To: design. Subject: hand-cranked roller press for die cutting

Small packaging and card studios want to cut their own box blanks, tags and cards without a powered machine or an outside die cutter. We will build them a free-standing, hand-cranked roller press that squeezes a sheet against a steel rule die. Expect 150 a year, sold at a middle price.

**Work**
- Dies up to 450 × 330 mm, under sheets up to 600 × 400 mm, with the short side along the feed. Operators often turn a die about 10° to the rollers.
- Customers' dies use standard 23.8 mm rule. The press must accept tooling stacks from 25 to 60 mm high.
- The setting must adjust to 0.1 mm and hold through a day's work.
- The heaviest board needs up to 4 kN between the rollers, anywhere across the width. The stack then drags on the feed with up to 600 N.
- No more than 100 N at the crank handle.
- Someone will lean on the work surface. 100 N on its far end, run right out, must tip neither the surface nor the press.
- Include one starter die that cuts and creases a small carton from 0.3 to 0.5 mm card in one pass.

**Place**
- Dry indoor workshop with a level floor. One person must be able to move the press.
- Mass up to 80 kg.
- Work surface 850 to 1100 mm above the floor.
- Floor space up to 1200 mm across, handle included, and 1100 mm along the feed with the work surface at either end of its travel and no tooling on it.

**Our shop**
We are a small metalworking shop with some woodworking. There is no money for moulds or dedicated press tools. In wood, a 1 mm slot can be cut only about 5 mm deep from one face.

## Design

## What the work demands

A 600 × 400 mm sheet turned 10° covers 600 cos 10° + 400 sin 10° = 660 mm across the feed and 498 mm along it. I take 700 mm clear width and at least 500 mm of travel.

The 4 kN may fall near one side, so each side's bearings, screw and upright must carry nearly all of it. The force should close in a short loop between the rollers, leaving the stand only weight and hand forces.

## Roller size: bow against mass

The lower roller's bearings are about 783 mm apart. With 4 kN at mid-span, a solid 60 mm steel roller bends FL³/48EI = 4000 × 783³ / (48 × 210,000 × 636,000) = 0.30 mm.

| Solid roller | Bow of each | Barrel mass of each | Result |
|---|---|---|---|
| 50 mm | 0.62 mm | 11 kg | too much packing under wide dies |
| 60 mm | 0.30 mm | 16 kg | chosen |
| 70 mm | 0.16 mm | 22 kg | takes the press to about 85 kg |

Both rollers are 60 × 740 mm. Together they can open 0.6 mm in the middle, so wide dies need make-ready tape there. The mass limit doesn't force so much bow: a 70 × 10 mm tube would bow 0.22 mm, with a barrel of 11 kg. Tubular rollers with fitted journals must be worked out before release.

## Moving the table and setting the gap

| Choice | Alternative | Why it loses |
|---|---|---|
| Lower roller drives the table by friction | racks and pinions | two racks to cut and align, with a pitch line that must match the roller's surface |
| Screws move the upper roller | eccentric bearing housings | a 35 mm stroke round a 47 mm bearing needs an 82 mm housing, wider than the 80 mm upright |
| Tube uprights | 10 mm plate sides | heavier, and blocks and springs are exposed |

The crank turns the lower roller directly, 188 mm of feed a turn. Drag of 600 N at 30 mm radius is 18 N·m, or 64 N on a 280 mm crank. The drive needs friction of 600/4000 = 0.15. I expect about 0.3 from bare plywood on dry zinc-plated steel, so the table's underside stays unpainted. The grip rises with the cutting load.

## A head that follows its screws

Each M12 × 1.75 screw pushes down on an upper bearing block, and a spring under the block keeps it against the screw. The stroke is 50 mm, giving 20 to 70 mm above the table. A change of 0.1 mm is about 21° of turn. A nylon-tipped set screw drags on each thread.

The screws stand 22.5 mm outside the upper bearings. A folded cover, dowelled and bolted to both upper blocks, is there to resist the resulting tilt, up to 4 kN × 22.5 mm = 90 N·m at one block. Whether its 3 mm sheet and single M8 bolt a side can do so, with the load near one end, isn't shown yet. It rises with the roller, its lower edge staying 7 mm above the nip height, so it clears every stack.

At the widest gap the two springs give 2 × 3.06 N/mm × 50.5 mm = 309 N, against about 225 N of head. At the least gap they are 8.5 mm from solid, at 8FD/πd³ = 870 MPa. They need high-grade spring wire and ground ends.

## Putting the force into thin tube

The uprights are 80 × 40 × 2.5 mm. A slot in each inner wall lets both rollers drop in and guides the upper block with 0.2 mm a side. Each lower block stands on a 16 mm boss in the slot's end. Two screws hold it and two dowels stop it rocking. The crank-side bearing locates the lower roller; the other floats 1.5 mm each way to absorb error in the welded frame's width.

The screw pulls 10 mm inboard of the outer wall. The nut block is therefore 70 mm long with bolts 54 mm apart, bearing near the tube's stiff corners. I estimate 190 MPa in the wall and 230 MPa at the corner. This is the tightest place in the frame. S235, with its yield of 235 MPa, would be too tight for a press, so the uprights are S355 tube, at a slightly higher price: 355/230 = 1.5.

## Keeping an overhanging table down

The table is 740 × 700 × 20 mm. Aluminium channels on its edges give eight small ball bearings a metal track, and the brackets leave 1 mm free at each side. Bolts at the corners stop the travel at 544 mm.

Run out, the table's end is 622 mm from the rollers. A 100 N load at the middle of that end plus the table's weight puts (100 × 622 + 73 × 272) / 50.6 / 2 = 0.8 kN on each upper guide bearing behind the nip. A load at a corner puts up to about 1.4 kN on one of them, which is about its static rating. It acts 8.5 mm out from the bracket on an M5 screw, whose strength I have still to calculate. The lower guides sit 0.2 mm clear, so they don't lift the table off its drive. Eccentrics set both.

## The starter die

Rule of 23.8 mm between two 2 mm plates makes 27.8 mm, plus card. An 18 mm board would grip the rule well, but our slots go only 5 mm deep from a face. Two like 9 mm leaves, slotted from both faces and glued, solve that. The slots are 1 mm for 1.07 mm rule. Creasing rule stands 0.2 mm lower, and foam beside the rules pushes the blank off.

## Pieces and processes at 150 a year

| Pieces | Material | Process and what it asks |
|---|---|---|
| Uprights, cross member, feet | S235 tube, S355 for the uprights | saw, mill or drill; weld the frame; powder coat. Round slot corners, no threads in thin wall |
| Nip guards | S235 angle, 25 × 25 × 3 mm | saw; weld into the frame, powder coat |
| Rollers | C45 | turn, mill the lower one's keyseat and tap its end, zinc plate; bearing shoulders and centres |
| Bearing blocks | S235 | mill and bore, zinc plate; stock drill sizes |
| Brackets | S235 | mill, powder coat |
| Nut blocks, spigots | S235 bar | saw, drill, tap, zinc plate |
| Adjusting screws | C45 | turn, harden, zinc plate; thread relief |
| Guide eccentrics | 11SMnPb30 hexagon | turn, zinc plate |
| Cover | S235 sheet, 3 mm | laser cut, two bends, powder coat |
| Crank hub and arm | S355, S235 | turn and broach; saw, drill and tap; weld together, powder coat |
| Table, edge strips | plywood; 6061-T6 channel | rout, paint the top; saw, drill |
| Plates | acetal | laser cut |
| Die leaves | plywood | laser outline, rout slots; bridges keep islands attached |
| Corner guards | PA12 | print; no mould |
| Lift springs | spring steel | coil, close and grind the ends, blacken |
| Tommy bar | C45 | turn, harden, blacken |
| Foam blocks | foam | cut from sheet |

Bought: 6005 and 630/8 bearings, braked castors, handle, key, rules, tube plugs, nylon-tipped screws and fasteners.

## Order of assembly

1. Weld the cross member and nip guards between the uprights, in a jig that aligns the uprights' slots, then coat.
2. Fit spigots, castors and plugs to the feet; bolt on the frame; tighten the spigot screws.
3. Fit the guide brackets while their nuts inside the tubes can be reached.
4. Drop in the lower roller with its bearings and blocks; start the screws, drive the dowels, then tighten.
5. Add springs, upper roller, nut blocks, adjusting screws and cover.
6. Slide in the table, fit its last stops and set the guides.
7. Fit the crank, build the die and set the rollers parallel.

## Check against the brief

| Target | Verdict |
|---|---|
| Sheet 600 × 400 mm, turned 10° | met: 700 mm clear, 544 mm travel |
| Die 450 × 330 mm | met: plates are 515 × 380 mm |
| Stack 25 to 60 mm | met: 20 to 70 mm |
| 0.1 mm setting that holds | adjustment met; holding to be tested |
| 4 kN anywhere across | to be tested: the margin of 1.5 in the upright wall is an estimate, and tape is needed for bow; first the cover's joints and tubular rollers must be calculated |
| Handle 100 N at 600 N drag | to be tested: 64 N before bearing losses, if the table grips |
| 100 N on the table's end | press stays up: 32 N·m tipping against about 180 N·m; guide screws to be calculated, guide bearings and marking of the channel to be tested |
| Carton cut and creased in one pass | to be tested |
| One person moves it | to be tested; four castors rated 60 kg each |
| 80 kg | met: about 74 kg, of which the rollers are 33 kg |
| Surface 850 to 1100 mm high | met: 968 mm |
| 1200 mm across | met: under 1170 mm even with the tommy bar drawn right out crosswise |
| 1100 mm along the feed | met: 993 mm at either end of travel, castors swung out |
| Middle price | open: not costed, which must be done before release |

Three more spots can hurt someone: the nips, the crank and the castors. The lower nip has a steel angle before and behind the roller, 3 mm from the roller and from the table, too little for a finger. At the upper one, the cover's long edges stand 7 mm above the nip height. ISO 13857 then asks for 20 mm to the nip, and they stand 42 mm off; edges 13 mm up would need 120 mm. The crank passes 27.5 mm from the cover's end: 25 mm, the least for a finger in ISO 13854, and 2.5 mm that the head can slide endways. A hub 19 mm shorter would leave only 8.5 mm. The tommy bar is kept in the right-hand screw, out of the crank's path. All four castors have brakes, to be set before work, or the press could roll away from someone who leans on it. That they hold against cranking must be tested.

Two needs are still missed. Ahead of and beside a stack, the cover's edges are 27 to 77 mm above the table, so a hand can reach the upper roller. A guard that gives way to the stack but not to a hand has to be worked out, for stacks from 25 to 60 mm high. At the lower roller's ends, 12 mm is open from below beside each upright. ISO 13857 then asks for 100 mm to the nip, which is only 60 mm above the roller's underside, so a finger can reach it. These gaps must be closed too.

To the buyer: the model that follows doesn't have that guard at the upper roller yet, nor closed gaps at the lower roller's ends. The press can't be released until both are in.

design.py (build123d, millimetres) builds the pieces and their assembly, and ends with product, the parts list, where each made piece names the folder of its shop programs. Its other words: bodies: what moves as one, the first standing still; joins: how the copies of a body hold; joints: a tree, each at 0 in the pose drawn; holds_by: the pair that keeps a setting, or hand, or load; stops: copies that meet at the end of a range; couples: gears, screws, belts and cables; followers: pushed along until they touch; springs: their two ends; order: each copy with the way it comes from, and how far; show: about six seconds of the product at work; comes_out: pulls right out; carries: the load of its use; yearly: how many are made in a year; spec: the ratings, loads, sizes and flows of such a product; turn: leaves its place by turning. Part 1 of 2:

FILE: design.py
"""Hand-cranked roller die cutting press on a wheeled stand, with its plates and a steel rule die."""
from math import atan, cos, degrees, radians, sin, tan

from build123d import *


# Stand. Tubes: width, depth, wall, corner radius
POST = (40, 80, 2.5, 4)
RAIL = (40, 80, 1.5, 3)
FOOT = (40, 60, 2.5, 4)
SPAN, RAIL_Z, FOOT_L, PLUG_T, PLUG_TIGHT = 764, 415, 694, 3, 0.08
CASTOR_H, CASTOR_Y, WHEEL_D, TRAIL = 70, 322, 50, 24
SWIVELS = (214, 270, 225, 270)  # left front, left rear, right front, right rear
LUG, LUG_BOLT = (30, 16, 40), 22  # spigots on the foot, inside the upright
LUG_HOLE, KEY_HOLE = 10, 18  # a spigot slides in its hole until it meets the wall, and is then screwed tight from below
POST_IN = SPAN / 2
POST_X, POST_OUT, POST_Y = POST_IN + POST[0] / 2, POST_IN + POST[0], POST[1] / 2
BORE_IN, BORE_OUT, BORE_Y = POST_IN + POST[2], POST_OUT - POST[2], POST_Y - POST[2]
LUG_Y = BORE_Y - LUG[1] / 2
FOOT_Z = CASTOR_H + FOOT[1]

# Rollers and table
ROLLER_D, ROLLER_L, LOW_Z = 60, 740, 918  # the upper roller is as the lower
BEARING = (25, 47, 12)  # 6005
JOURNAL_D, DRIVE_D, NECK_D = 25.01, 24.97, 31  # k6 in the bearing, a slip fit in the hub
HUB_HOLE, VENT_D, CENTRE = 44, 6, 4
TABLE_W, TABLE_L, TABLE_T, TABLE_Y = 740, 700, 20, -150  # the dry lower roller drives the board by its bare underside
STRIP, STRIP_T = 20, 2  # a channel, so that the guide rollers run on metal above and below
REBATE = (19, 4.1)  # for the channel's lower leg
STOP_X, STOP_Y = 359, 338
GAP, GAP_MIN, GAP_MAX = 28, 20, 70  # from the table to the upper roller
NIP_GUARD, NIP_GAP = (25, 3), 3  # steel angles before and behind the lower roller, just clear of it and of the table
TABLE_Z = LOW_Z + ROLLER_D / 2
TOP_Z = TABLE_Z + TABLE_T
STRIP_Z = TOP_Z + STRIP_T - STRIP  # the channel's underside
UP_Z = TOP_Z + GAP + ROLLER_D / 2
DROP, LIFT = GAP - GAP_MIN, GAP_MAX - GAP

# Bearing blocks, heights from the roller's axis. A slot milled in the upright's inner wall locates them, not its raw bore.
LOW_BLOCK = (32, 56, 60)  # thickness, width, depth under the axis
UP_BLOCK = (39, 59.6, 56)  # thickness, width, height over the axis
CHEEK_T, CHEEK_OUT, UP_SEAT, LEAD_IN = 17, 4, 15, 3  # the upper block's cheek slides in the slot and stands out of it
CLEAR_D, CLEAR_DEPTH = 42, 0.6  # room for the inner ring
FLOAT = 1.5  # the right lower bearing floats so far each way and takes up the welded frame's width
REST_D, REST_H, REST_Z, REST_Y = 16, 2.3, -34, 20  # the boss on which a lower block stands, and the screws beside it
BLOCK_PIN_Z = -50  # two dowels under the screws set each lower block to its upright; they are punched on through the wall to free it
WAY, WAY_R, NECK_SLOT, REST_SLOT = (60, 56), 10, 34, 16.2  # the slot: width and floor for the upper block, widths for neck and boss
SLOT_END = REST_Z + (REST_SLOT - REST_D) / 2
LOW_SEAT, HIGH_SEAT, BOSS_D, BOSS_H = 26.5, 29, 26, 6  # spring seats
SPRING_D, WIRE, COILS, SPRING_FREE = 33, 3, 10, 145
SPRING_X, SPRING_L = BORE_IN + LOW_BLOCK[0] / 2, UP_Z - LOW_Z - LOW_SEAT - HIGH_SEAT
UP_IN = POST_IN - CHEEK_OUT
UP_BEARING_X = UP_IN + UP_SEAT - BEARING[2]
DRIVE_END = BORE_OUT - 2

# Head. Roller, blocks and the dowelled cover make one frame, which springs hold up to the screws and which has room to tilt between them.
COVER_L, COVER_W, COVER_H, COVER_T, COVER_R, COVER_CORNER, COVER_BOLT_UP = 864, 90, 82, 3, 3, 2, 10  # its long edges guard the upper nip
COVER_SLOT, COVER_PLAY = (27, 18.5), 2  # round a screw, and over the upright at the least gap
DOWEL, DOWEL_HOLE, DOWEL_Y = (5, 12), 5.1, 18
NUT_BLOCK = (20, 70, 25)  # it bears and is bolted close to the upright's corners, where the wall is stiff
NUT_BOLT_Y, NUT_BOLT_DROP = 27, 17
DRAG, DRAG_TIP, DRAG_DROP, DRAG_THREAD = (6, 20), (4, 2), 7, 21.5  # a nylon-tipped set screw brakes each adjusting screw
DRAG_SUNK = 7  # a clearance hole leads to its thread
SCREW_D, PITCH, THREAD_L, RELIEF_D, RELIEF_L = 12, 1.75, 75.5, 9.4, 4  # M12
HEAD_D, HEAD_L, TOMMY_DROP, TOMMY_HOLE = 16, 52, 7, 6.2
TOMMY_D, TOMMY_L, TOMMY_KNOB, TOMMY_TURN, TOMMY_OUT = 6, 160, (9, 5), 40, 72
COVER_Z = UP_Z + UP_BLOCK[2]
POST_TOP = COVER_Z - DROP - COVER_PLAY  # flush with the nut block
LEDGE = POST_TOP + DROP - THREAD_L - UP_Z
SCREW_X, COVER_BOLT_X = BORE_OUT - NUT_BLOCK[0] / 2, UP_IN + CHEEK_T / 2

# Table guides. Each roller sits on an eccentric and is set to the table; a dowel and a screw fix each bracket.
GUIDE, SPACER = (8, 22, 11), (8.1, 12, 3)  # 630/8
ECCENTRIC, SLEEVE, FLANGE, SLEEVE_BORE = 0.6, (7.98, 13.7), (12, 4), 5.1
SIDE_PLAY, BRACKET_T, LEG_W, EAR_R, BRACKET_TOP, BRACKET_R = 1, 20, 24, 10, 50, 7
EAR_BORE, EAR_X, EAR_Z = (14, 10), 411.5, LOW_Z + 22
PIN_X, PIN_UP = 389.5, 30  # the bracket's dowel
GUIDE_X, GUIDE_Y = TABLE_W / 2 + SIDE_PLAY, POST_Y + BRACKET_T / 2 + ECCENTRIC
GUIDE_LOW = STRIP_Z - 0.2 - GUIDE[1] / 2  # just clear: the lower roller keeps the drive, and these catch a leaning load
GUIDE_UP = STRIP_Z + STRIP + GUIDE[1] / 2  # on the strip: holds the overhanging table down on the roller
GUIDE_HOLES = (GUIDE_LOW - EAR_Z, GUIDE_UP - EAR_Z)
STOP_AT = GUIDE_Y + 15.2  # where a stop nut meets a lower guide roller

# Crank
HUB_D, HUB_L, CRANK_R, GRIP_L, GRIP_D, GUARD_D = 40, 63, 280, 112, 30, 50  # the hub leaves room for a finger between the arm and the cover
ARM = (10, 30)
ARM_TAIL, HUB_SCREW_Y = 12, 7
KEY = (8, 7, 18)  # DIN 6885 A
KEYSEAT, KEYWAY, KEYWAY_W = 4, 15.8, 8.05  # the hub slides on
HUB_NOSE = 4  # bears on the bearing's inner ring
HUB_X = BORE_IN + BEARING[2]
KEY_X = (HUB_X + DRIVE_END) / 2
ARM_X = HUB_X + HUB_L

# Tooling. Places: x, y, turn
PLATE = (515, 380, 2)
PLATES_AT = ((-50, -283, -14.3), (-72, 160, 1.3))
BOARD, DIE_AT = (260, 280, 18), (-62, -287, -12.6)
RULE_H, CREASE_H, RULE_T, BEVEL = 23.8, 23.6, 1.07, 26  # standard 3-point steel rule; the creases score card of 0.3 to 0.5
RULE_SLOT, RULE_R, NOTCH = 1, 1.5, (10, 18.2)  # the slots grip through the whole board; a bridge stays under each notch
LEAF = BOARD[2] / 2  # the board is glued from two like leaves, as a 1 mm slot can't be cut 18 deep
JOINT_X, JOINT, NICK, CREASE_SHORT = 20, 0.05, (0.4, 1), 4  # one butt joint; four nicks keep the blank in its sheet
PAD, PAD_R, PAD_OFF = (24, 10, 8), 0.5, 6.5
GUARD_LEG, GUARD_T, GUARD_R, HOOK, GLUE_GAP = 24, 3.5, 8, 9, 0.2
LONG, MIDDLE, SHORT, FRONT_RULE_Y = 80, 60, 40, -110
# The right half of the box blank, from the front: length, heading, rubber outside and inside the rule
HALF_BLANK = [(MIDDLE, 80, (-16, 14), (-14, 14)), (SHORT, 90, (-5,), (0,)), (MIDDLE, 0, (-14, 14), (-14, 11)),
              (MIDDLE, 110, (-15, 15), (0,)), (SHORT, 180, (-14,), (4,)), (SHORT, 60, (10,), (-2,)), (SHORT, 138, (0,), (2,))]
END_PADS = ((0, 26), (13,))
INNER_PADS = [(12.5, -18, 0), (26, -42, 115)]
CROSS_CREASE, SIDE_CREASE = 100, 56

# Metric screws: pitch, clearance hole, across flats, nut height, washer diameter
METRIC = {5: (0.8, 5.5, 8, 4.7, 10), 6: (1, 6.6, 10, 5.2, 12), 8: (1.25, 9, 13, 6.8, 16), 10: (1.5, 11, 16, 8.4, 20), 12: (1.75, 13.5, 18, 10.8, 24)}
TAPPED, COVER_THREAD = {5: 14, 6: 14, 8: 10}, 15  # depths of blind threads
WASHER_T = 1.6
ON_BASE = (Align.CENTER, Align.CENTER, Align.MIN)
HANGING = (Align.CENTER, Align.CENTER, Align.MAX)
X, Y, Z = Vector(1, 0, 0), Vector(0, 1, 0), Vector(0, 0, 1)


def facing(point, way):
    """A place whose z axis points that way."""
    return Plane(origin=point, z_dir=way).location


def step(x, y, heading, along, across=0):
    """The point so far along a heading from x, y, and so far to the left of it."""
    c, s = cos(radians(heading)), sin(radians(heading))
    return x + along * c - across * s, y + along * s + across * c


def die_layout():
    """On the board: the corners of the blank, its runs and creases as (x, y, heading, length), rubber as (x, y, heading)."""
    nodes, lines = [(LONG / 2, FRONT_RULE_Y)], []
    for length, heading, outside, inside in HALF_BLANK:
        lines.append((*step(*nodes[-1], heading, length / 2), heading, length, outside, inside))
        nodes.append(step(*nodes[-1], heading, length))
    lines += [(0, FRONT_RULE_Y, 0, LONG, *END_PADS), (0, nodes[-1][1], 180, LONG, *END_PADS)]
    pads = INNER_PADS + [(*step(x, y, heading, along, across), heading) for x, y, heading, _, outside, inside in lines
                         for across, row in ((-PAD_OFF, outside), (PAD_OFF, inside)) for along in row]
    front, back = nodes[2][1], nodes[5][1]
    creases = [(0, front, 0, CROSS_CREASE), (0, back, 0, CROSS_CREASE), (CROSS_CREASE / 2, (front + back) / 2, 90, SIDE_CREASE)]
    return [nodes + [(-x, y) for x, y in nodes[::-1]],
            *[half + [(-x, y, 180 - heading, *rest) for x, y, heading, *rest in half if abs(x) > 1]
              for half in ([line[:4] for line in lines], creases, pads)]]


BLANK, RUNS, CREASES, PADS = die_layout()


def middles(lines):
    return [Pos(x, y) * Rot(0, 0, heading) for x, y, heading, *_ in lines]


def tube_section(width, depth, wall, radius):
    with BuildSketch() as section:
        RectangleRounded(width, depth, radius)
        RectangleRounded(width - 2 * wall, depth - 2 * wall, radius - wall, mode=Mode.SUBTRACT)
    return section.sketch


def drilled(places, d, depth):
    with Locations(*places):
        Cylinder(d / 2, depth, align=HANGING, mode=Mode.SUBTRACT)


def tapped(places, d, depth=None):
    """Blind threads, drilled three pitches deeper."""
    pitch, depth = METRIC[d][0], depth or TAPPED[d]
    drilled(places, d, depth)
    drilled(places, round(d - pitch, 1), depth + 3 * pitch)


def upright_holes():
    """Each hole in an upright's wall: place, the way that it faces, diameter. +x is the outer side."""
    side, face = POST[0] / 2, POST_Y
    return ([((0, s * face, FOOT_Z + LUG_BOLT), s * Y, METRIC[8][1]) for s in (-1, 1)]
            + [((EAR_X - POST_X, s * face, EAR_Z), s * Y, METRIC[8][1]) for s in (-1, 1)]
            + [((PIN_X - POST_X, s * face, EAR_Z + PIN_UP), s * Y, DOWEL_HOLE) for s in (-1, 1)]
            + [((SCREW_X - POST_X, face, POST_TOP - DRAG_DROP), Y, METRIC[6][1])]
            + [((side, s * NUT_BOLT_Y, POST_TOP - NUT_BOLT_DROP), X, METRIC[8][1]) for s in (-1, 1)]
            + [((-side, s * REST_Y, LOW_Z + REST_Z), -X, METRIC[6][1]) for s in (-1, 1)]
            + [((-side, s * REST_Y, LOW_Z + BLOCK_PIN_Z), -X, DOWEL_HOLE) for s in (-1, 1)]
            + [((-side, 0, RAIL_Z), -X, VENT_D)])


def make_upright(hub_hole=False):
    with BuildPart() as upright:
        with BuildSketch(Plane.XY.offset(FOOT_Z)):
            add(tube_section(*POST))
        extrude(amount=POST_TOP - FOOT_Z)
        with BuildSketch(Plane.YZ):  # both rollers drop in through this slot
            for width, end in ((NECK_SLOT, 0), (REST_SLOT, SLOT_END)):
                SlotCenterPoint((0, POST_TOP), (0, LOW_Z + end), width)
            with Locations((0, POST_TOP)):
                RectangleRounded(WAY[0], 2 * (POST_TOP - LOW_Z - WAY[1]), WAY_R)
        extrude(amount=-POST[0], mode=Mode.SUBTRACT)
        for point, way, d in upright_holes():
            drilled([facing(point, way)], d, 2 * POST[2])
        if hub_hole:
            drilled([facing((POST[0] / 2, 0, LOW_Z), X)], HUB_HOLE, 2 * POST[2])
    return upright.part


def make_crank_upright():
    return make_upright(hub_hole=True)


def make_cross_member():
    with BuildPart() as member:
        with BuildSketch(Plane.YZ):
            add(tube_section(*RAIL))
        extrude(amount=SPAN / 2, both=True)
    return member.part


def make_nip_guard():
    """A steel angle, its corner low and next to the roller."""
    wide, thick = NIP_GUARD
    with BuildPart() as guard:
        with BuildSketch(Plane.YZ):
            Rectangle(wide, wide, align=Align.MIN)
            with Locations((thick, thick)):
                Rectangle(wide, wide, align=Align.MIN, mode=Mode.SUBTRACT)
        extrude(amount=SPAN / 2, both=True)
    return guard.part


FOOT_HOLES = [((0, s * y, up * FOOT[1] / 2), up * Z, d) for s in (-1, 1)
              for y, up, d in ((CASTOR_Y, -1, METRIC[10][1]), (LUG_Y, -1, KEY_HOLE), (LUG_Y, 1, LUG_HOLE))]


def make_foot():
    with BuildPart() as foot:
        with BuildSketch(Plane.XZ):
            add(tube_section(*FOOT))
        extrude(amount=FOOT_L / 2, both=True)
        for point, way, d in FOOT_HOLES:
            drilled([facing(point, way)], d, 2 * FOOT[2])
    return foot.part


def make_spigot():
    with BuildPart() as spigot:
        Box(*LUG, align=ON_BASE)
        drilled([facing((0, LUG[1] / 2, LUG_BOLT), Y)], 8, LUG[1])
        tapped([facing((0, 0, 0), -Z)], 8)
    return spigot.part


def roller_end(seat_x, drive=False):
    """One end of a roller as (x, diameter), from the tip to the barrel."""
    barrel, end = ROLLER_L / 2, seat_x + BEARING[2]
    tip = [(DRIVE_END, DRIVE_D - 1), (DRIVE_END - 0.5, DRIVE_D), (end + 0.5, DRIVE_D), (end, JOURNAL_D)]
    tip = tip if drive else [(end, JOURNAL_D - 1), (end - 0.5, JOURNAL_D)]
    return tip + [(seat_x, JOURNAL_D), (seat_x, NECK_D), (barrel, NECK_D), (barrel, ROLLER_D - 2), (barrel - 1, ROLLER_D)]


LOWER_ENDS, UPPER_ENDS = (roller_end(BORE_IN, drive=True), roller_end(BORE_IN + FLOAT)), (roller_end(UP_BEARING_X),) * 2


def roller(left, right):
    with BuildPart() as body:
        with BuildSketch():
            Polygon((-left[0][0], 0), (right[0][0], 0), *[(x, d / 2) for x, d in right], *[(-x, d / 2) for x, d in left[::-1]], align=None)
        revolve(axis=Axis.X)
        with Locations(facing((-left[0][0], 0, 0), X), facing((right[0][0], 0, 0), -X)):
            Cone(CENTRE * tan(radians(30)), 0, CENTRE, align=ON_BASE, mode=Mode.SUBTRACT)
    return body.part


def make_upper_roller():
    return roller(*UPPER_ENDS)


def make_lower_roller():
    with BuildPart() as lower:
        add(roller(*LOWER_ENDS))
        with BuildSketch(Plane.XY.offset(BEARING[0] / 2 - KEYSEAT)):
            with Locations((-KEY_X, 0)):
                SlotOverall(KEY[2], KEY[0])
        extrude(amount=KEY[1], mode=Mode.SUBTRACT)
        tapped([facing((-DRIVE_END, s * HUB_SCREW_Y, 0), -X) for s in (-1, 1)], 6)
    return lower.part


def make_lower_block(end_play=2 * FLOAT):
    """A block's origin is on the roller's axis, at its inner face."""
    thick, wide, depth = LOW_BLOCK
    with BuildPart() as lower:
        with Locations((thick / 2, 0, LOW_SEAT)):
            Box(thick, wide, depth + LOW_SEAT, align=HANGING)
            Cylinder(BOSS_D / 2, BOSS_H, align=ON_BASE)
        with Locations(facing((0, 0, REST_Z), -X)):
            Cylinder(REST_D / 2, REST_H, align=ON_BASE)
        drilled([facing((0, 0, 0), -X)], BEARING[1], BEARING[2] + end_play)  # H7
        drilled([facing((0, 0, 0), -X)], CLEAR_D, thick)
        tapped([facing((0, s * REST_Y, REST_Z), -X) for s in (-1, 1)], 6)
        drilled([facing((0, s * REST_Y, BLOCK_PIN_Z), -X) for s in (-1, 1)], *DOWEL)
    return lower.part


def make_crank_block():
    """Its bearing is shut in between the seat's floor and the upright's wall, and locates the roller."""
    return make_lower_block(end_play=0)


def make_upper_block():
    thick, wide, height = UP_BLOCK
    with BuildPart() as upper:
        with Locations((thick / 2, 0, height)):
            Box(thick, wide, height + HIGH_SEAT, align=HANGING)
        chamfer(upper.edges().filter_by(Axis.X).group_by(Axis.Z)[0], LEAD_IN)
        with Locations((CHEEK_T, 0, LEDGE)):  # room for the nut block; the screw bears on the ledge
            Box(thick, wide, height - LEDGE, align=(Align.MIN, Align.CENTER, Align.MIN), mode=Mode.SUBTRACT)
        with Locations((SPRING_X - UP_IN, 0, -HIGH_SEAT)):
            Cylinder(BOSS_D / 2, BOSS_H, align=HANGING)
        drilled([facing((0, 0, 0), -X)], BEARING[1], UP_SEAT)  # H7: the bearing lies between this floor and the roller's shoulder
        drilled([facing((0, 0, 0), -X)], CLEAR_D, UP_SEAT + CLEAR_DEPTH)
        tapped([Pos(CHEEK_T / 2, 0, height)], 8, COVER_THREAD)
        drilled([Pos(CHEEK_T / 2, DOWEL_Y, height)], *DOWEL)
    return upper.part


def make_nut_block():
    thick, length, height = NUT_BLOCK
    with BuildPart() as nut:
        Box(*NUT_BLOCK, align=HANGING)
        drilled([Pos()], SCREW_D, height)
        drilled([facing((thick / 2, s * NUT_BOLT_Y, -NUT_BOLT_DROP), X) for s in (-1, 1)], 8, thick)
        drilled([facing((0, length / 2, -DRAG_DROP), Y)], METRIC[6][1], DRAG_SUNK)
        tapped([facing((0, length / 2 - DRAG_SUNK, -DRAG_DROP), Y)], DRAG[0], DRAG_THREAD)
    return nut.part


def make_adjusting_screw():
    with BuildPart() as screw:
        Cylinder(HEAD_D / 2, HEAD_L, align=ON_BASE)
        chamfer(screw.edges().sort_by(Axis.Z)[-1], 1)
        Cylinder(RELIEF_D / 2, RELIEF_L, align=HANGING)
        with Locations((0, 0, -RELIEF_L)):
            Cylinder(SCREW_D / 2, THREAD_L - RELIEF_L, align=HANGING)
        chamfer(screw.edges().sort_by(Axis.Z)[0], 1.5)
        drilled([facing((HEAD_D / 2, 0, HEAD_L - TOMMY_DROP), X)], TOMMY_HOLE, HEAD_D)
    return screw.part


def make_tommy_bar():
    with BuildPart() as bar:
        Cylinder(TOMMY_D / 2, TOMMY_L, align=HANGING)
        Cylinder(TOMMY_KNOB[0] / 2, TOMMY_KNOB[1], align=HANGING)
        chamfer(bar.edges().sort_by(Axis.Z)[0], 0.3)
    return bar.part


def make_lift_spring():
    with BuildPart() as spring:
        Cylinder(SPRING_D / 2, SPRING_L, align=ON_BASE)
        Hole(SPRING_D / 2 - WIRE)
    return spring.part


def cover_openings():
    with BuildSketch() as openings:
        with GridLocations(2 * SCREW_X, 0, 2, 1):
            SlotOverall(*COVER_SLOT)
        with GridLocations(2 * COVER_BOLT_X, 0, 2, 1):
            Circle(METRIC[8][1] / 2)
    return openings.sketch


COVER_DOWELS = [(s * COVER_BOLT_X, s * DOWEL_Y, COVER_T) for s in (-1, 1)]


def make_cover():
    with BuildPart() as cover:
        with BuildSketch(Plane.YZ) as section:
            with Locations((0, COVER_T)):
                Rectangle(COVER_W, COVER_H, align=(Align.CENTER, Align.MAX))
            fillet(section.vertices().group_by(Axis.Y)[-1], COVER_R + COVER_T)
            with Locations((0, -COVER_H)):
                RectangleRounded(COVER_W - 2 * COVER_T, 2 * COVER_H, COVER_R, mode=Mode.SUBTRACT)
        extrude(amount=COVER_L / 2, both=True)
        fillet(cover.edges().filter_by(Axis.Y).group_by(Axis.Z)[0], COVER_CORNER)
        extrude(cover_openings(), COVER_T, mode=Mode.SUBTRACT)
        drilled(COVER_DOWELS, DOWEL_HOLE, COVER_T)
    return cover.part

def bracket_outline():
    """An upright leg for the guide rollers and an ear for the screw; the origin is on the inner face, level with the screw."""
    reach = EAR_X - GUIDE_X
    with BuildSketch() as outline:
        with Locations((0, -EAR_R)):
            Rectangle(LEG_W, BRACKET_TOP + EAR_R, align=Align.MIN)
            Rectangle(reach, 2 * EAR_R, align=Align.MIN)
        with Locations((reach, 0)):
            Circle(EAR_R)
        fillet(outline.vertices().sort_by_distance((LEG_W, EAR_R, 0))[0], BRACKET_R)
    return outline.sketch


def make_right_bracket():
    with BuildPart() as bracket:
        with BuildSketch(Plane.XZ):
            add(bracket_outline())
        extrude(amount=BRACKET_T)
        with Locations(facing((EAR_X - GUIDE_X, -BRACKET_T, 0), -Y)):
            CounterBoreHole(METRIC[8][1] / 2, EAR_BORE[0] / 2, EAR_BORE[1])
        tapped([facing((0, -BRACKET_T / 2, z), -X) for z in GUIDE_HOLES], 5)
        drilled([facing((PIN_X - GUIDE_X, 0, PIN_UP), Y)], *DOWEL)
    return bracket.part


def make_left_bracket():
    return mirror(make_right_bracket(), Plane.YZ)


def make_guide_eccentric():
    with BuildPart() as eccentric:
        with BuildSketch():
            RegularPolygon(FLANGE[0] / 2, 6, major_radius=False)
        extrude(amount=FLANGE[1])
        Cylinder(SLEEVE[0] / 2, SLEEVE[1], align=HANGING)
        with Locations((ECCENTRIC, 0)):
            Hole(SLEEVE_BORE / 2)
    return eccentric.part

def make_table():
    wide = TABLE_W - 2 * STRIP_T
    with BuildPart() as table:
        Box(wide, TABLE_L, TABLE_T, align=ON_BASE)
        with GridLocations(wide - REBATE[0], 0, 2, 1):
            Box(REBATE[0], TABLE_L, REBATE[1], align=ON_BASE, mode=Mode.SUBTRACT)
        with GridLocations(2 * STOP_X, 2 * STOP_Y, 2, 2):
            Hole(METRIC[6][1] / 2)
    return table.part


def make_edge_strip():
    with BuildPart() as strip:
        with BuildSketch(Plane.XZ):
            Rectangle(STRIP, STRIP, align=(Align.MIN, Align.CENTER))
            with Locations((STRIP_T, 0)):
                Rectangle(STRIP, STRIP - 2 * STRIP_T, align=(Align.MIN, Align.CENTER), mode=Mode.SUBTRACT)
        extrude(amount=TABLE_L / 2, both=True)
        drilled([Pos(TABLE_W / 2 - STOP_X, s * STOP_Y, STRIP / 2) for s in (-1, 1)], METRIC[6][1], STRIP)
    return strip.part


def make_crank_hub():
    with BuildPart() as hub:
        Cylinder(HUB_D / 2, HUB_L, align=ON_BASE)
        chamfer(hub.edges().sort_by(Axis.Z)[0], HUB_NOSE)
        Hole(BEARING[0] / 2)
        Box(KEYWAY, KEYWAY_W, HUB_L, align=(Align.MIN, Align.CENTER, Align.MIN), mode=Mode.SUBTRACT)
    return hub.part


def make_crank_arm():
    with BuildPart() as arm:
        with Locations((0, 0, HUB_D / 2)):
            Box(*ARM, HUB_D / 2 + CRANK_R + ARM_TAIL, align=(Align.MAX, Align.CENTER, Align.MAX))
        drilled([facing((0, s * HUB_SCREW_Y, 0), X) for s in (-1, 1)], METRIC[6][1], ARM[0])
        drilled([facing((0, 0, -CRANK_R), X)], 10, ARM[0])
    return arm.part


def make_plate():
    with BuildPart() as plate:
        with BuildSketch():
            RectangleRounded(*PLATE[:2], 1)
        extrude(amount=PLATE[2])
    return plate.part


CORNERS = [Pos(sx * BOARD[0] / 2, sy * BOARD[1] / 2) * Rot(0, 0, 90 * k) for k, (sx, sy) in enumerate(((-1, -1), (1, -1), (1, 1), (-1, 1)))]


def guard_outline(gap=0):
    """A band round a corner of the board, with a hook at each end; its seat in the board leaves a gap for glue."""
    end, hook, wall = GUARD_LEG + gap, GUARD_LEG - GUARD_T - gap, GUARD_T + gap
    with BuildSketch() as outline:
        Polygon((0, 0), (end, 0), (end, HOOK + gap), (hook, HOOK + gap), (hook, wall), (wall, wall), align=None)
        mirror(about=Plane(origin=(0, 0, 0), z_dir=(1, -1, 0)))
        outer, inner = outline.vertices().sort_by_distance((0, 0, 0))[:2]
        fillet(inner, GUARD_R - wall)
        fillet(outer, GUARD_R)
    return outline.sketch


def make_corner_guard():
    with BuildPart() as guard:
        extrude(guard_outline(), BOARD[2], dir=Z)
    return guard.part


def board_outline():
    with BuildSketch() as outline:
        RectangleRounded(*BOARD[:2], GUARD_R)
        with Locations(*CORNERS):
            add(guard_outline(GLUE_GAP), mode=Mode.SUBTRACT)
    return outline.sketch


def slot_lines():
    """From each bridge round a corner of the blank to the next, then both halves of each crease."""
    corners, lines = [Vector(corner) for corner in BLANK], []
    for k, corner in enumerate(corners):
        start, end = [(corner + far) / 2 + (corner - far).normalized() * NOTCH[0] / 2 for far in (corners[k - 1], corners[k + 1 - len(corners)])]
        lines.append(FilletPolyline(start, corner, end, radius=RULE_R).wire())
    return lines + [Wire(Line(step(x, y, heading, s * NOTCH[0] / 2), step(x, y, heading, s * (length - CREASE_SHORT) / 2)))
                    for x, y, heading, length in CREASES for s in (-1, 1)]


def make_die_board():
    slots = [Face(line.offset_2d(RULE_SLOT / 2)) for line in slot_lines()]
    with BuildPart() as leaf:
        extrude(board_outline(), LEAF, dir=Z)
        extrude(slots, LEAF, dir=Z, mode=Mode.SUBTRACT)
    return leaf.part


def make_ejection_rubber():
    with BuildPart() as pad:
        with BuildSketch():
            RectangleRounded(*PAD[:2], PAD_R)
        extrude(amount=PAD[2])
    return pad.part


# Bought parts
def make_cutting_rule():
    """One length of centre-bevel rule, bent round the blank and notched over the bridges."""
    heel, half = RULE_H - RULE_T / 2 / tan(radians(BEVEL)), RULE_T / 2
    start = (JOINT + JOINT_X, FRONT_RULE_Y)
    with BuildPart() as rule:
        with BuildLine() as line:
            FilletPolyline(start, *BLANK, (JOINT_X, FRONT_RULE_Y), radius=RULE_R)
        with BuildSketch(Plane(origin=start, x_dir=Y, z_dir=X)):
            Polygon((-half, 0), (half, 0), (half, heel), (0, RULE_H), (-half, heel), align=None)
        sweep(path=line.wire())
        with Locations(*middles(RUNS)):
            Box(NOTCH[0], 2 * RULE_T, NOTCH[1], align=ON_BASE, mode=Mode.SUBTRACT)
        with Locations(*[place * Pos(0, 0, RULE_H) for place in middles(run for run in RUNS if run[2] % 180 == 0 and run[3] > SHORT)]):
            Box(NICK[0], 2 * RULE_T, NICK[1], align=HANGING, mode=Mode.SUBTRACT)
    return rule.part


def make_creasing_rule(length):
    with BuildPart() as rule:
        Box(length - CREASE_SHORT, RULE_T, CREASE_H - RULE_T / 2, align=ON_BASE)
        with Locations(facing((0, 0, CREASE_H - RULE_T / 2), X)):
            Cylinder(RULE_T / 2, length - CREASE_SHORT)
        Box(NOTCH[0], RULE_T, NOTCH[1], align=ON_BASE, mode=Mode.SUBTRACT)
    return rule.part


def make_screw(head, d, length):
    with BuildPart() as screw:
        if head == "hex":
            with BuildSketch():
                RegularPolygon(METRIC[d][2] / 2, 6, major_radius=False)
            extrude(amount=0.66 * d)
        else:
            across, high = (1.75 * d, 0.55 * d) if head == "button" else (1.5 * d + 1, d)
            Cylinder(across / 2, high, align=ON_BASE)
            fillet(screw.edges().sort_by(Axis.Z)[-1], 0.8 * high if head == "button" else 0.5)
        Cylinder(d / 2, length, align=HANGING)
    return screw.part


def make_drag_screw():
    with BuildPart() as screw:
        Cylinder(DRAG[0] / 2, DRAG[1], align=HANGING)
        Cylinder(DRAG_TIP[0] / 2, DRAG[1] + DRAG_TIP[1], align=HANGING)
    return screw.part


def make_dowel():
    with BuildPart() as dowel:
        Cylinder(DOWEL[0] / 2, DOWEL[1], align=ON_BASE)
        chamfer(dowel.edges().filter_by(GeomType.CIRCLE), 0.5)
    return dowel.part


def make_nut(d, sides=6, turn=0):
    with BuildPart() as nut:
        with BuildSketch():
            RegularPolygon(METRIC[d][2] / 2, sides, major_radius=False, rotation=turn)
            Circle(d / 2, mode=Mode.SUBTRACT)
        extrude(amount=METRIC[d][3])
    return nut.part


def make_lock_nut(d):
    with BuildPart() as nut:
        add(make_nut(d))
        with Locations((0, 0, METRIC[d][3])):
            add(make_ring(d, 0.9 * METRIC[d][2], 0.3 * d))
    return nut.part


def make_ring(bore, outside, width):
    with BuildPart() as ring:
        Cylinder(outside / 2, width, align=ON_BASE)
        Hole(bore / 2)
    return ring.part


def make_rings(bore, outside, width):
    """A sealed ball bearing's inner ring, and its outer ring with the seals."""
    land = bore + 0.32 * (outside - bore)
    with BuildPart() as outer:
        add(make_ring(land + 0.2, outside, width))
        drilled([Pos(0, 0, width), Rot(180, 0, 0)], outside - (land - bore), 0.3)
    return make_ring(bore, land, width), outer.part


def make_key():
    with BuildPart() as key:
        with BuildSketch():
            SlotOverall(KEY[2], KEY[0])
        extrude(amount=KEY[1])
    return key.part


def make_end_plug():
    width, depth, wall, radius = FOOT
    with BuildPart() as plug:
        with BuildSketch():
            RectangleRounded(width, depth, radius)
        extrude(amount=PLUG_T)
        with BuildSketch():
            add(tube_section(width - 2 * wall + PLUG_TIGHT, depth - 2 * wall + PLUG_TIGHT, wall, radius))
        extrude(amount=-10)
    return plug.part


def make_grip_spindle():
    with BuildPart() as spindle:
        with BuildSketch():
            RegularPolygon(7, 6, major_radius=False)
        extrude(amount=4)
        Cylinder(5, ARM[0], align=HANGING)
        Cylinder(6, GRIP_L - 10, align=ON_BASE)
    return spindle.part


def make_grip():
    r, end = GRIP_D / 2, GRIP_L + 4.2
    with BuildPart() as grip:
        with BuildSketch(Plane.XZ):
            Polygon((6.05, 4.2), (GUARD_D / 2, 4.2), (GUARD_D / 2, 7), (r + 2, 15), (r - 1, 24), (r + 1, 45), (r + 1, end - 8),
                    (r + 2, end - 6), (r + 2, end - 1), (r + 1, end), (0, end), (0, end - 12), (6.05, end - 12), align=None)
        revolve(axis=Axis.Z)
        for row in range(9):
            with Locations((0, 0, 46 + 7 * row)):
                with PolarLocations(r + 4, 6, 30 * row + 15):
                    Sphere(5, mode=Mode.SUBTRACT)
    return grip.part


def make_castor_stem():
    with BuildPart() as stem:
        with BuildSketch():
            RegularPolygon(8.5, 6, major_radius=False)
        extrude(amount=-4)
        Cylinder(5, 15, align=ON_BASE)
        with Locations((0, 0, -4)):
            Cylinder(17, 6, align=HANGING)
            Cylinder(5, 9, align=HANGING)
    return stem.part


AXLE = (TRAIL, 0, WHEEL_D / 2 - CASTOR_H)


def make_castor_fork():
    top, axle = -10.1, AXLE[2]
    with BuildPart() as fork:
        with BuildSketch(Plane.XZ):
            Polygon((-20, top), (-20, top - 6), (TRAIL - 8, axle - 6), (TRAIL, axle - 9), (TRAIL + 8, axle - 5), (TRAIL + 9, axle + 5), (TRAIL, top), align=None)
        extrude(amount=22, both=True)
        with Locations((0, 0, top - 2.5)):
            Box(100, 40, CASTOR_H, align=HANGING, mode=Mode.SUBTRACT)
        fillet(fork.edges().filter_by(Axis.X).group_by(Axis.Z)[-1], 2)
        Hole(5.05)
        with Locations(facing(AXLE, Y)):
            Cylinder(3, 52)
        with Locations((TRAIL - 8, 0, top)):  # the brake's pedal
            Box(32, 24, 2.5, align=(Align.MIN, Align.CENTER, Align.MAX))
    return fork.part


def make_castor_wheels():
    with BuildPart() as wheels:
        with Locations((0, 0, -10.5), (0, 0, 10.5)):
            Cylinder(WHEEL_D / 2, 17)
        fillet(wheels.edges().filter_by(GeomType.CIRCLE), 3)
        Cylinder(7, 39.6)
        Hole(3.05)
    return wheels.part


# Places. The right side is drawn; the left is the same, turned half round.
SIDES, ENDS = (Rot(0, 0, 180), Rot(0, 0, 0)), (-1, 1)
CASTORS = [Pos(sx * POST_X, sy * CASTOR_Y, CASTOR_H) for sx in ENDS for sy in ENDS]
FORKS = [place * Rot(0, 0, turn) for place, turn in zip(CASTORS, SWIVELS)]
GUIDES = [Plane((sx * GUIDE_X, sy * GUIDE_Y, z), -sy * Y, -sx * X).location for sx in ENDS for sy in ENDS for z in (GUIDE_LOW, GUIDE_UP)]
STOPS = [Pos(sx * STOP_X, TABLE_Y + sy * STOP_Y) for sx in ENDS for sy in ENDS]
BEARINGS = [side * facing((x, 0, z), X) for xs, z in (((BORE_IN, BORE_IN + FLOAT), LOW_Z), ((UP_BEARING_X,) * 2, UP_Z))
            for side, x in zip(SIDES, xs)]
GRIP_AT = facing((-ARM_X - ARM[0], 0, LOW_Z - CRANK_R), -X)
DIE = Pos(*DIE_AT[:2], TOP_Z + PLATE[2]) * Rot(0, 0, DIE_AT[2])


def creases(length):
    return [DIE * place for place in middles(crease for crease in CREASES if crease[3] == length)]


def pairs(x, y, z, way):
    """Four places: on each upright, before and behind the rollers. The way is that of the one behind."""
    return [side * facing((x, s * y, z), Vector(way.X, s * way.Y, way.Z)) for side in SIDES for s in ENDS]


if __name__ == "__main__":
    washer6, washer8 = (make_ring(d + 0.4, METRIC[d][4], WASHER_T) for d in (6, 8))
    inner, outer = make_rings(*BEARING)
    guide_inner, guide_outer = make_rings(*GUIDE)
    screws = [Pos(s * SCREW_X, 0, POST_TOP + DROP) * Rot(0, 0, TOMMY_TURN if s > 0 else 90) for s in ENDS]
    cover_bolts = [Pos(s * COVER_BOLT_X, 0, COVER_Z + COVER_T) for s in ENDS]

    def at(places, piece):
        return [place * piece for place in places]

    def each_side(place, piece):
        return [side * place * piece for side in SIDES]

    assembly = Compound(children=[
        Pos(0, 0, RAIL_Z) * make_cross_member(),  # Cross member-1
        SIDES[0] * Pos(POST_X) * make_crank_upright(),  # Crank upright-1
        Pos(POST_X) * make_upright(),  # Upright-1
        *each_side(Pos(0, ROLLER_D / 2 + NIP_GAP, TABLE_Z - NIP_GAP - NIP_GUARD[0]), make_nip_guard()),  # Nip guard
        *each_side(Pos(POST_X, 0, FOOT_Z - FOOT[1] / 2), make_foot()),  # Foot
        *at([side * Pos(POST_X, s * LUG_Y, FOOT_Z) for side in SIDES for s in ENDS], make_spigot()),  # Spigot
        *at(pairs(POST_X, LUG_Y, FOOT_Z - FOOT[2], -Z), washer8),  # Spigot washer
        *at(pairs(POST_X, LUG_Y, FOOT_Z - FOOT[2] - WASHER_T, -Z), make_screw("cap", 8, 12)),  # Spigot screw
        *at(pairs(POST_X, POST_Y, FOOT_Z + LUG_BOLT, Y), washer8),  # Foot washer
        *at(pairs(POST_X, POST_Y + WASHER_T, FOOT_Z + LUG_BOLT, Y), make_screw("hex", 8, 20)),  # Foot bolt
        *at([Pos(sx * POST_X, sy * FOOT_L / 2, FOOT_Z - FOOT[1] / 2) * Rot(-90 * sy, 0, 0) for sx in ENDS for sy in ENDS], make_end_plug()),  # End plug
        *at(CASTORS, make_castor_stem()),  # Castor stem
        *at(FORKS, make_castor_fork()),  # Castor fork
        *at([place * facing(AXLE, Y) for place in FORKS], make_castor_wheels()),  # Castor wheels
        *at([place * Pos(0, 0, FOOT[2]) for place in CASTORS], make_lock_nut(10)),  # Castor nut
        Pos(0, 0, LOW_Z) * make_lower_roller(),  # Lower roller-1
        Pos(0, 0, UP_Z) * make_upper_roller(),  # Upper roller-1
        *at(BEARINGS, inner),  # Bearing inner ring
        *at(BEARINGS, outer),  # Bearing outer ring
        SIDES[0] * Pos(BORE_IN, 0, LOW_Z) * make_crank_block(),  # Crank block-1
        Pos(BORE_IN, 0, LOW_Z) * make_lower_block(),  # Lower block-1
        *at(pairs(POST_IN, REST_Y, LOW_Z + REST_Z, -X), make_screw("cap", 6, 12)),  # Block screw
        *at(pairs(POST_IN, REST_Y, LOW_Z + BLOCK_PIN_Z, X), make_dowel()),  # Block dowel
        *each_side(Pos(SPRING_X, 0, LOW_Z + LOW_SEAT), make_lift_spring()),  # Lift spring
        *each_side(Pos(UP_IN, 0, UP_Z), make_upper_block()),  # Upper block
        *each_side(Pos(SCREW_X, 0, POST_TOP), make_nut_block()),  # Nut block
        *at(pairs(POST_OUT, NUT_BOLT_Y, POST_TOP - NUT_BOLT_DROP, X), make_screw("hex", 8, 20)),  # Nut block bolt
        *each_side(facing((SCREW_X, SCREW_D / 2 + DRAG_TIP[1] + DRAG[1], POST_TOP - DRAG_DROP), Y), make_drag_screw()),  # Drag screw
        Pos(0, 0, COVER_Z) * make_cover(),  # Cover-1
        *at([Pos(0, 0, COVER_Z - DOWEL[1]) * Pos(point) for point in COVER_DOWELS], make_dowel()),  # Cover dowel
        *at(cover_bolts, washer8),  # Cover washer
        *at([place * Pos(0, 0, WASHER_T) for place in cover_bolts], make_nut(8)),  # Cover nut
        *at([place * Pos(0, 0, COVER_BOLT_UP) for place in cover_bolts], make_screw("cap", 8, 25)),  # Cover bolt
        *at(screws, make_adjusting_screw()),  # Adjusting screw
        screws[1] * facing((TOMMY_OUT, 0, HEAD_L - TOMMY_DROP - (TOMMY_HOLE - TOMMY_D) / 2), X) * make_tommy_bar(),  # Tommy bar-1
        *each_side(Pos(GUIDE_X, -POST_Y, EAR_Z), make_right_bracket()),  # Right bracket
        *each_side(Pos(-GUIDE_X, -POST_Y, EAR_Z), make_left_bracket()),  # Left bracket
        *at(pairs(PIN_X, BORE_Y, EAR_Z + PIN_UP, Y), make_dowel()),  # Bracket dowel
        *at(pairs(EAR_X, POST_Y + BRACKET_T - EAR_BORE[1], EAR_Z, Y), make_screw("cap", 8, 20)),  # Bracket screw
        *at(pairs(EAR_X, BORE_Y, EAR_Z, -Y), make_nut(8, sides=4, turn=45)),  # Bracket nut
        *at(GUIDES, make_ring(*SPACER)),  # Guide washer
        *at([place * Pos(0, 0, SPACER[2]) for place in GUIDES], guide_inner),  # Guide inner ring
        *at([place * Pos(0, 0, SPACER[2]) for place in GUIDES], guide_outer),  # Guide roller
        *at([place * Pos(0, 0, SPACER[2] + GUIDE[2]) for place in GUIDES], make_guide_eccentric()),  # Guide eccentric
        *at([place * Pos(ECCENTRIC, 0, SPACER[2] + GUIDE[2] + FLANGE[1]) for place in GUIDES], make_screw("button", 5, 30)),  # Guide screw
        Pos(0, TABLE_Y, TABLE_Z) * make_table(),  # Table-1
        *at([Pos(0, TABLE_Y) * side * Pos(-TABLE_W / 2, 0, STRIP_Z + STRIP / 2) for side in SIDES[::-1]], make_edge_strip()),  # Edge strip
        *at([place * Pos(0, 0, STRIP_Z - WASHER_T) for place in STOPS], washer6),  # Stop washer
        *at([place * Pos(0, 0, STRIP_Z + STRIP) for place in STOPS], make_screw("button", 6, 30)),  # Stop bolt
        *at([place * Pos(0, 0, STRIP_Z - WASHER_T) * Rot(180, 0, 0) for place in STOPS], make_lock_nut(6)),  # Stop nut
        Pos(-KEY_X, 0, LOW_Z + BEARING[0] / 2 - KEYSEAT) * make_key(),  # Key-1
        Pos(-HUB_X, 0, LOW_Z) * Rot(0, -90, 0) * make_crank_hub(),  # Crank hub-1
        Pos(-ARM_X, 0, LOW_Z) * make_crank_arm(),  # Crank arm-1
        *at([facing((-ARM_X - ARM[0], s * HUB_SCREW_Y, LOW_Z), -X) for s in ENDS], make_screw("button", 6, 60)),  # Crank screw
        GRIP_AT * make_grip_spindle(),  # Grip spindle-1
        GRIP_AT * make_grip(),  # Grip-1
        *at([Pos(x, y, TOP_Z) * Rot(0, 0, turn) for x, y, turn in PLATES_AT], make_plate()),  # Plate
        *at([DIE, DIE * Pos(0, 0, LEAF)], make_die_board()),  # Die board
        *at([DIE * corner for corner in CORNERS], make_corner_guard()),  # Corner guard
        DIE * make_cutting_rule(),  # Cutting rule-1
        *at(creases(CROSS_CREASE), make_creasing_rule(CROSS_CREASE)),  # Long creasing rule
        *at(creases(SIDE_CREASE), make_creasing_rule(SIDE_CREASE)),  # Short creasing rule
        *at([DIE * place * Pos(0, 0, BOARD[2]) for place in middles(PADS)], make_ejection_rubber()),  # Ejection rubber
    ])


def named(piece, *numbers):
    return [f"{piece}-{n}" for n in numbers]


def every(piece, count):
    return named(piece, *range(1, count + 1))


def made(name, material, finish, **more):
    return {name: {"folder": name.lower().replace(" ", "_"), "material": material, "finish": finish, **more}}

def put(copies, way=None, travel=40):
    return {"put": copies, "from": way, "travel": travel} if way else {"put": copies}


def hinge(name, on, place, **more):
    return {"name": name, "type": "hinge", "on": on, "moves": name, "at": place.position, "axis": place.z_axis.direction, **more}


STEEL, GREY, ZINC = "mild steel S235", "#9a9ea8 paint", "zinc steel"
CASTOR, HANDLE = "twin-wheel swivel castor 50 mm with brake, M10 x 15 stem, 60 kg", "revolving handle 30 x 112 with guard, M10 stud"
GUIDE_BEARING = "sealed ball bearing 630/8-2RS, 8 x 22 x 11"
RULE_COPIES = ["Cutting rule-1", *every("Long creasing rule", 2), *every("Short creasing rule", 2)]
RUBBER = every("Ejection rubber", len(PADS))
FEED = radians(ROLLER_D / 2)  # table travel for a degree of the crank
FORWARD, BACK = STOP_AT - STOP_Y - TABLE_Y, STOP_Y - STOP_AT - TABLE_Y
LOWEST, OUT = (mm * 360 / PITCH for mm in (-DROP, LIFT + NUT_BLOCK[2] + 1))  # turns of a screw, in degrees
TILT = degrees(atan(LIFT / (2 * SCREW_X)))  # of the head, when only one screw is backed out
ENTER, PASS = 175, 415  # table travel at which the blank enters and leaves the nip


def foot_steps(k):
    both = (2 * k - 1, 2 * k)
    steps = [put([f"Foot-{k}"]), put(named("Spigot", *both), Z), put(named("Spigot washer", *both), -Z, 70), put(named("Spigot screw", *both), -Z, 80)]
    for n, sy in zip(both, ENDS):
        steps += [{"put": [f"Castor nut-{n}"], "path": [2 * Z, 50 * sy * Y]},
                  put([f"Castor {part}-{n}" for part in ("stem", "fork", "wheels")], -Z), put([f"End plug-{n}"], sy * Y)]
    return {"group": f"foot {k}", "steps": steps}

def roller_steps(name, first, blocks):
    steps = [put([f"{name} roller-1"])]
    for k, s in enumerate(ENDS):
        steps += [put([f"Bearing {ring} ring-{first + k}" for ring in ("inner", "outer")], s * X, 50)]
        steps += [put(["Key-1"], Z)] if first + k == 1 else []
        steps += [put([blocks[k]], s * X, 50)]
    return {"group": f"{name} roller", "steps": steps}


def guide_steps(bracket, k, screw):
    sx, sy = ENDS[k // 2], ENDS[k % 2]
    both = (2 * k + 1, 2 * k + 2)
    steps = [put([bracket]), put([f"Bracket dowel-{screw}"], -sy * Y), put(named("Guide washer", *both), -sx * X),
             *[put([f"Guide inner ring-{n}", f"Guide roller-{n}"], -sx * X) for n in both],
             put(named("Guide eccentric", *both), -sx * X), put(named("Guide screw", *both), -sx * X)]
    return [{"group": f"guide {k + 1}", "steps": steps}, put([f"@guide {k + 1}"], sy * Y),
            {"put": [f"Bracket nut-{screw}"], "path": [-5 * sy * Y, 150 * Z]}, put([f"Bracket screw-{screw}"], sy * Y)]


BRACKETS = ("Right bracket-1", "Left bracket-2", "Right bracket-2", "Left bracket-1")  # in the order of their screws

product = {
    "name": "Hand-cranked roller die cutting press",
    "yearly": 150,
    "pieces": {
        **made("Cross member", STEEL, GREY), **made("Nip guard", STEEL, GREY),
        **made("Crank upright", "structural steel S355", GREY), **made("Upright", "structural steel S355", GREY),
        **made("Foot", STEEL, GREY), **made("Spigot", STEEL, ZINC), **made("Cover", STEEL, GREY),
        **made("Lower roller", "steel C45", ZINC), **made("Upper roller", "steel C45", ZINC),
        **made("Crank block", STEEL, ZINC), **made("Lower block", STEEL, ZINC), **made("Lift spring", "spring steel", "blackened steel"),
        **made("Upper block", STEEL, ZINC, threads=[{"male": False, "d": 8, "pitch": 1.25, "from": [CHEEK_T / 2, 0, UP_BLOCK[2]], "to": [CHEEK_T / 2, 0, UP_BLOCK[2] - COVER_THREAD]}]),
        **made("Nut block", STEEL, ZINC, threads=[{"male": False, "d": SCREW_D, "pitch": PITCH, "from": [0, 0, 0], "to": [0, 0, -NUT_BLOCK[2]]}]),
        **made("Adjusting screw", "steel C45", ZINC, threads=[{"male": True, "d": SCREW_D, "pitch": PITCH, "from": [0, 0, -RELIEF_L], "to": [0, 0, -THREAD_L]}]),
        **made("Tommy bar", "steel C45", "blackened steel"),
        **made("Right bracket", STEEL, GREY), **made("Left bracket", STEEL, GREY), **made("Guide eccentric", "free-cutting steel 11SMnPb30", ZINC),
        **made("Table", "plywood", "#26201f paint"), **made("Edge strip", "aluminium 6061-T6", "aluminium"),
        **made("Crank hub", "structural steel S355", GREY), **made("Crank arm", STEEL, GREY),
        **made("Plate", "acetal (POM)", "white plastic"), **made("Die board", "plywood", "maple"),
        **made("Corner guard", "PA12", "#e0302c plastic"), **made("Ejection rubber", "foam", "black rubber"),
        # Steel rule is sold by the metre, hardened and true in height; a die shop cuts, notches and bends it
        "Cutting rule": {"bought": "3-point cutting rule 23.8 x 1.07, centre bevel, hardened edge", "material": "spring steel", "finish": "steel"},
        **{f"{size} creasing rule": {"bought": f"3-point creasing rule 23.6 x 1.07, round crest, {length - CREASE_SHORT} long", "material": "spring steel", "finish": "steel"}
           for size, length in (("Long", CROSS_CREASE), ("Short", SIDE_CREASE))},
        "Foot bolt": {"bought": "ISO4017 M8x20"}, "Foot washer": {"bought": "ISO7089 M8"},
        "Spigot screw": {"bought": "ISO4762 M8x12"}, "Spigot washer": {"bought": "ISO7089 M8"},
        "Block screw": {"bought": "ISO4762 M6x12", "finish": "blackened steel"}, "Nut block bolt": {"bought": "ISO4017 M8x20"},
        "Drag screw": {"bought": "set screw M6 x 20 with nylon tip", "material": STEEL, "finish": "blackened steel",
                       "threads": [{"male": True, "d": DRAG[0], "pitch": 1, "from": [0, 0, 0], "to": [0, 0, -DRAG[1]]}]},
        "Cover bolt": {"bought": "ISO4762 M8x25", "finish": ZINC}, "Cover nut": {"bought": "ISO4032 M8"}, "Cover washer": {"bought": "ISO7089 M8"},
        **{f"{piece} dowel": {"bought": "ISO2338 5x12"} for piece in ("Block", "Cover", "Bracket")}, "Bracket screw": {"bought": "ISO4762 M8x20"},
        "Bracket nut": {"bought": "square nut DIN 557 M8", "material": STEEL, "finish": ZINC,  # the upright's wall keeps it from turning
                        "threads": [{"male": False, "d": 8, "pitch": 1.25, "from": [0, 0, 0], "to": [0, 0, METRIC[8][3]]}]},
        "Guide screw": {"bought": "ISO7380 M5x30", "finish": ZINC}, "Guide washer": {"bought": "bearing spacer 8 x 12 x 3", "material": STEEL, "finish": ZINC},
        **{name: {"bought": GUIDE_BEARING, "material": "bearing steel 100Cr6", "finish": "steel"} for name in ("Guide inner ring", "Guide roller")},
        "Bearing inner ring": {"bought": "BEARING 6005"}, "Bearing outer ring": {"bought": "BEARING 6005"},
        "Stop bolt": {"bought": "ISO7380 M6x30", "finish": ZINC}, "Stop washer": {"bought": "ISO7089 M6"},
        "Stop nut": {"bought": "ISO7040 M6", "finish": "blackened steel"},
        "Crank screw": {"bought": "ISO7380 M6x60", "finish": ZINC}, "Castor nut": {"bought": "ISO7040 M10"},
        "Key": {"bought": "parallel key DIN 6885 A 8 x 7 x 18", "material": "steel C45", "finish": "steel"},
        "End plug": {"bought": "tube end plug 60 x 40", "material": "LDPE", "finish": "black plastic"},
        "Grip": {"bought": HANDLE, "material": "PP", "finish": "black plastic"},
        "Grip spindle": {"bought": HANDLE, "material": STEEL, "finish": "blackened steel",
                         "threads": [{"male": True, "d": 10, "pitch": 1.5, "from": [0, 0, 0], "to": [0, 0, -ARM[0]]}]},
        "Castor stem": {"bought": CASTOR, "material": STEEL, "finish": ZINC,
                        "threads": [{"male": True, "d": 10, "pitch": 1.5, "from": [0, 0, 0], "to": [0, 0, 15]}]},
        "Castor fork": {"bought": CASTOR, "material": STEEL, "finish": ZINC},
        "Castor wheels": {"bought": CASTOR, "material": "PP", "finish": "#857570 plastic"},
    },
    "bodies": {
        "frame": ["Cross member-1"],
        "crank": ["Lower roller-1", "Key-1", "Crank hub-1", "Crank arm-1", "Grip spindle-1", *every("Crank screw", 2), *named("Bearing inner ring", 1, 2)],
        "grip": ["Grip-1"],
        "table": ["Table-1", *every("Edge strip", 2), *every("Stop bolt", 4), *every("Stop nut", 4), *every("Stop washer", 4),
                  *every("Plate", 2), *every("Die board", 2), *every("Corner guard", 4), *RULE_COPIES, *RUBBER],
        "head": ["Cover-1", *every("Upper block", 2), *every("Cover bolt", 2), *every("Cover nut", 2), *every("Cover washer", 2),
                 *every("Cover dowel", 2), *named("Bearing outer ring", 3, 4)],
        "upper roller": ["Upper roller-1", *named("Bearing inner ring", 3, 4)],
        "left screw": ["Adjusting screw-1"],
        "right screw": ["Adjusting screw-2", "Tommy bar-1"],  # the bar pulls out and serves both screws
        **{f"guide roller {n}": [f"Guide roller-{n}"] for n in range(1, 9)},
        **{f"swivel {n}": [f"Castor fork-{n}"] for n in range(1, 5)},
        **{f"wheels {n}": [f"Castor wheels-{n}"] for n in range(1, 5)},
    },
    # The crank screws and the grip's stud go in with threadlocker, which is not listed
    "joins": [
        ["Cross member-1", "Crank upright-1", "weld"], ["Cross member-1", "Upright-1", "weld"], ["Crank hub-1", "Crank arm-1", "weld"],  # MIG
        *[[f"Nip guard-{n}", upright, "weld"] for n in (1, 2) for upright in ("Crank upright-1", "Upright-1")],
        *[[f"Bracket dowel-{n}", bracket, "press"] for n, bracket in enumerate(BRACKETS, 1)],
        *[[f"Block dowel-{n}", block, "press"] for n, block in enumerate(["Crank block-1"] * 2 + ["Lower block-1"] * 2, 1)],
        *[[f"Cover dowel-{n}", f"Upper block-{n}", "press"] for n in (1, 2)],
        *[[f"End plug-{n}", f"Foot-{(n + 1) // 2}", "press"] for n in range(1, 5)],
        *[[f"Bearing inner ring-{2 * k + n}", f"{name} roller-1", "press"] for k, name in enumerate(("Lower", "Upper")) for n in (1, 2)],
        ["Tommy bar-1", "Adjusting screw-2", "rests"], ["Plate-1", "Table-1", "rests"], ["Plate-2", "Table-1", "rests"], ["Die board-1", "Plate-1", "rests"],
        *[[copy, leaf, "press"] for copy in RULE_COPIES for leaf in every("Die board", 2)],
        *[[copy, "Die board-2", "glue"] for copy in ["Die board-1", *RUBBER, *every("Corner guard", 4)]],
    ],
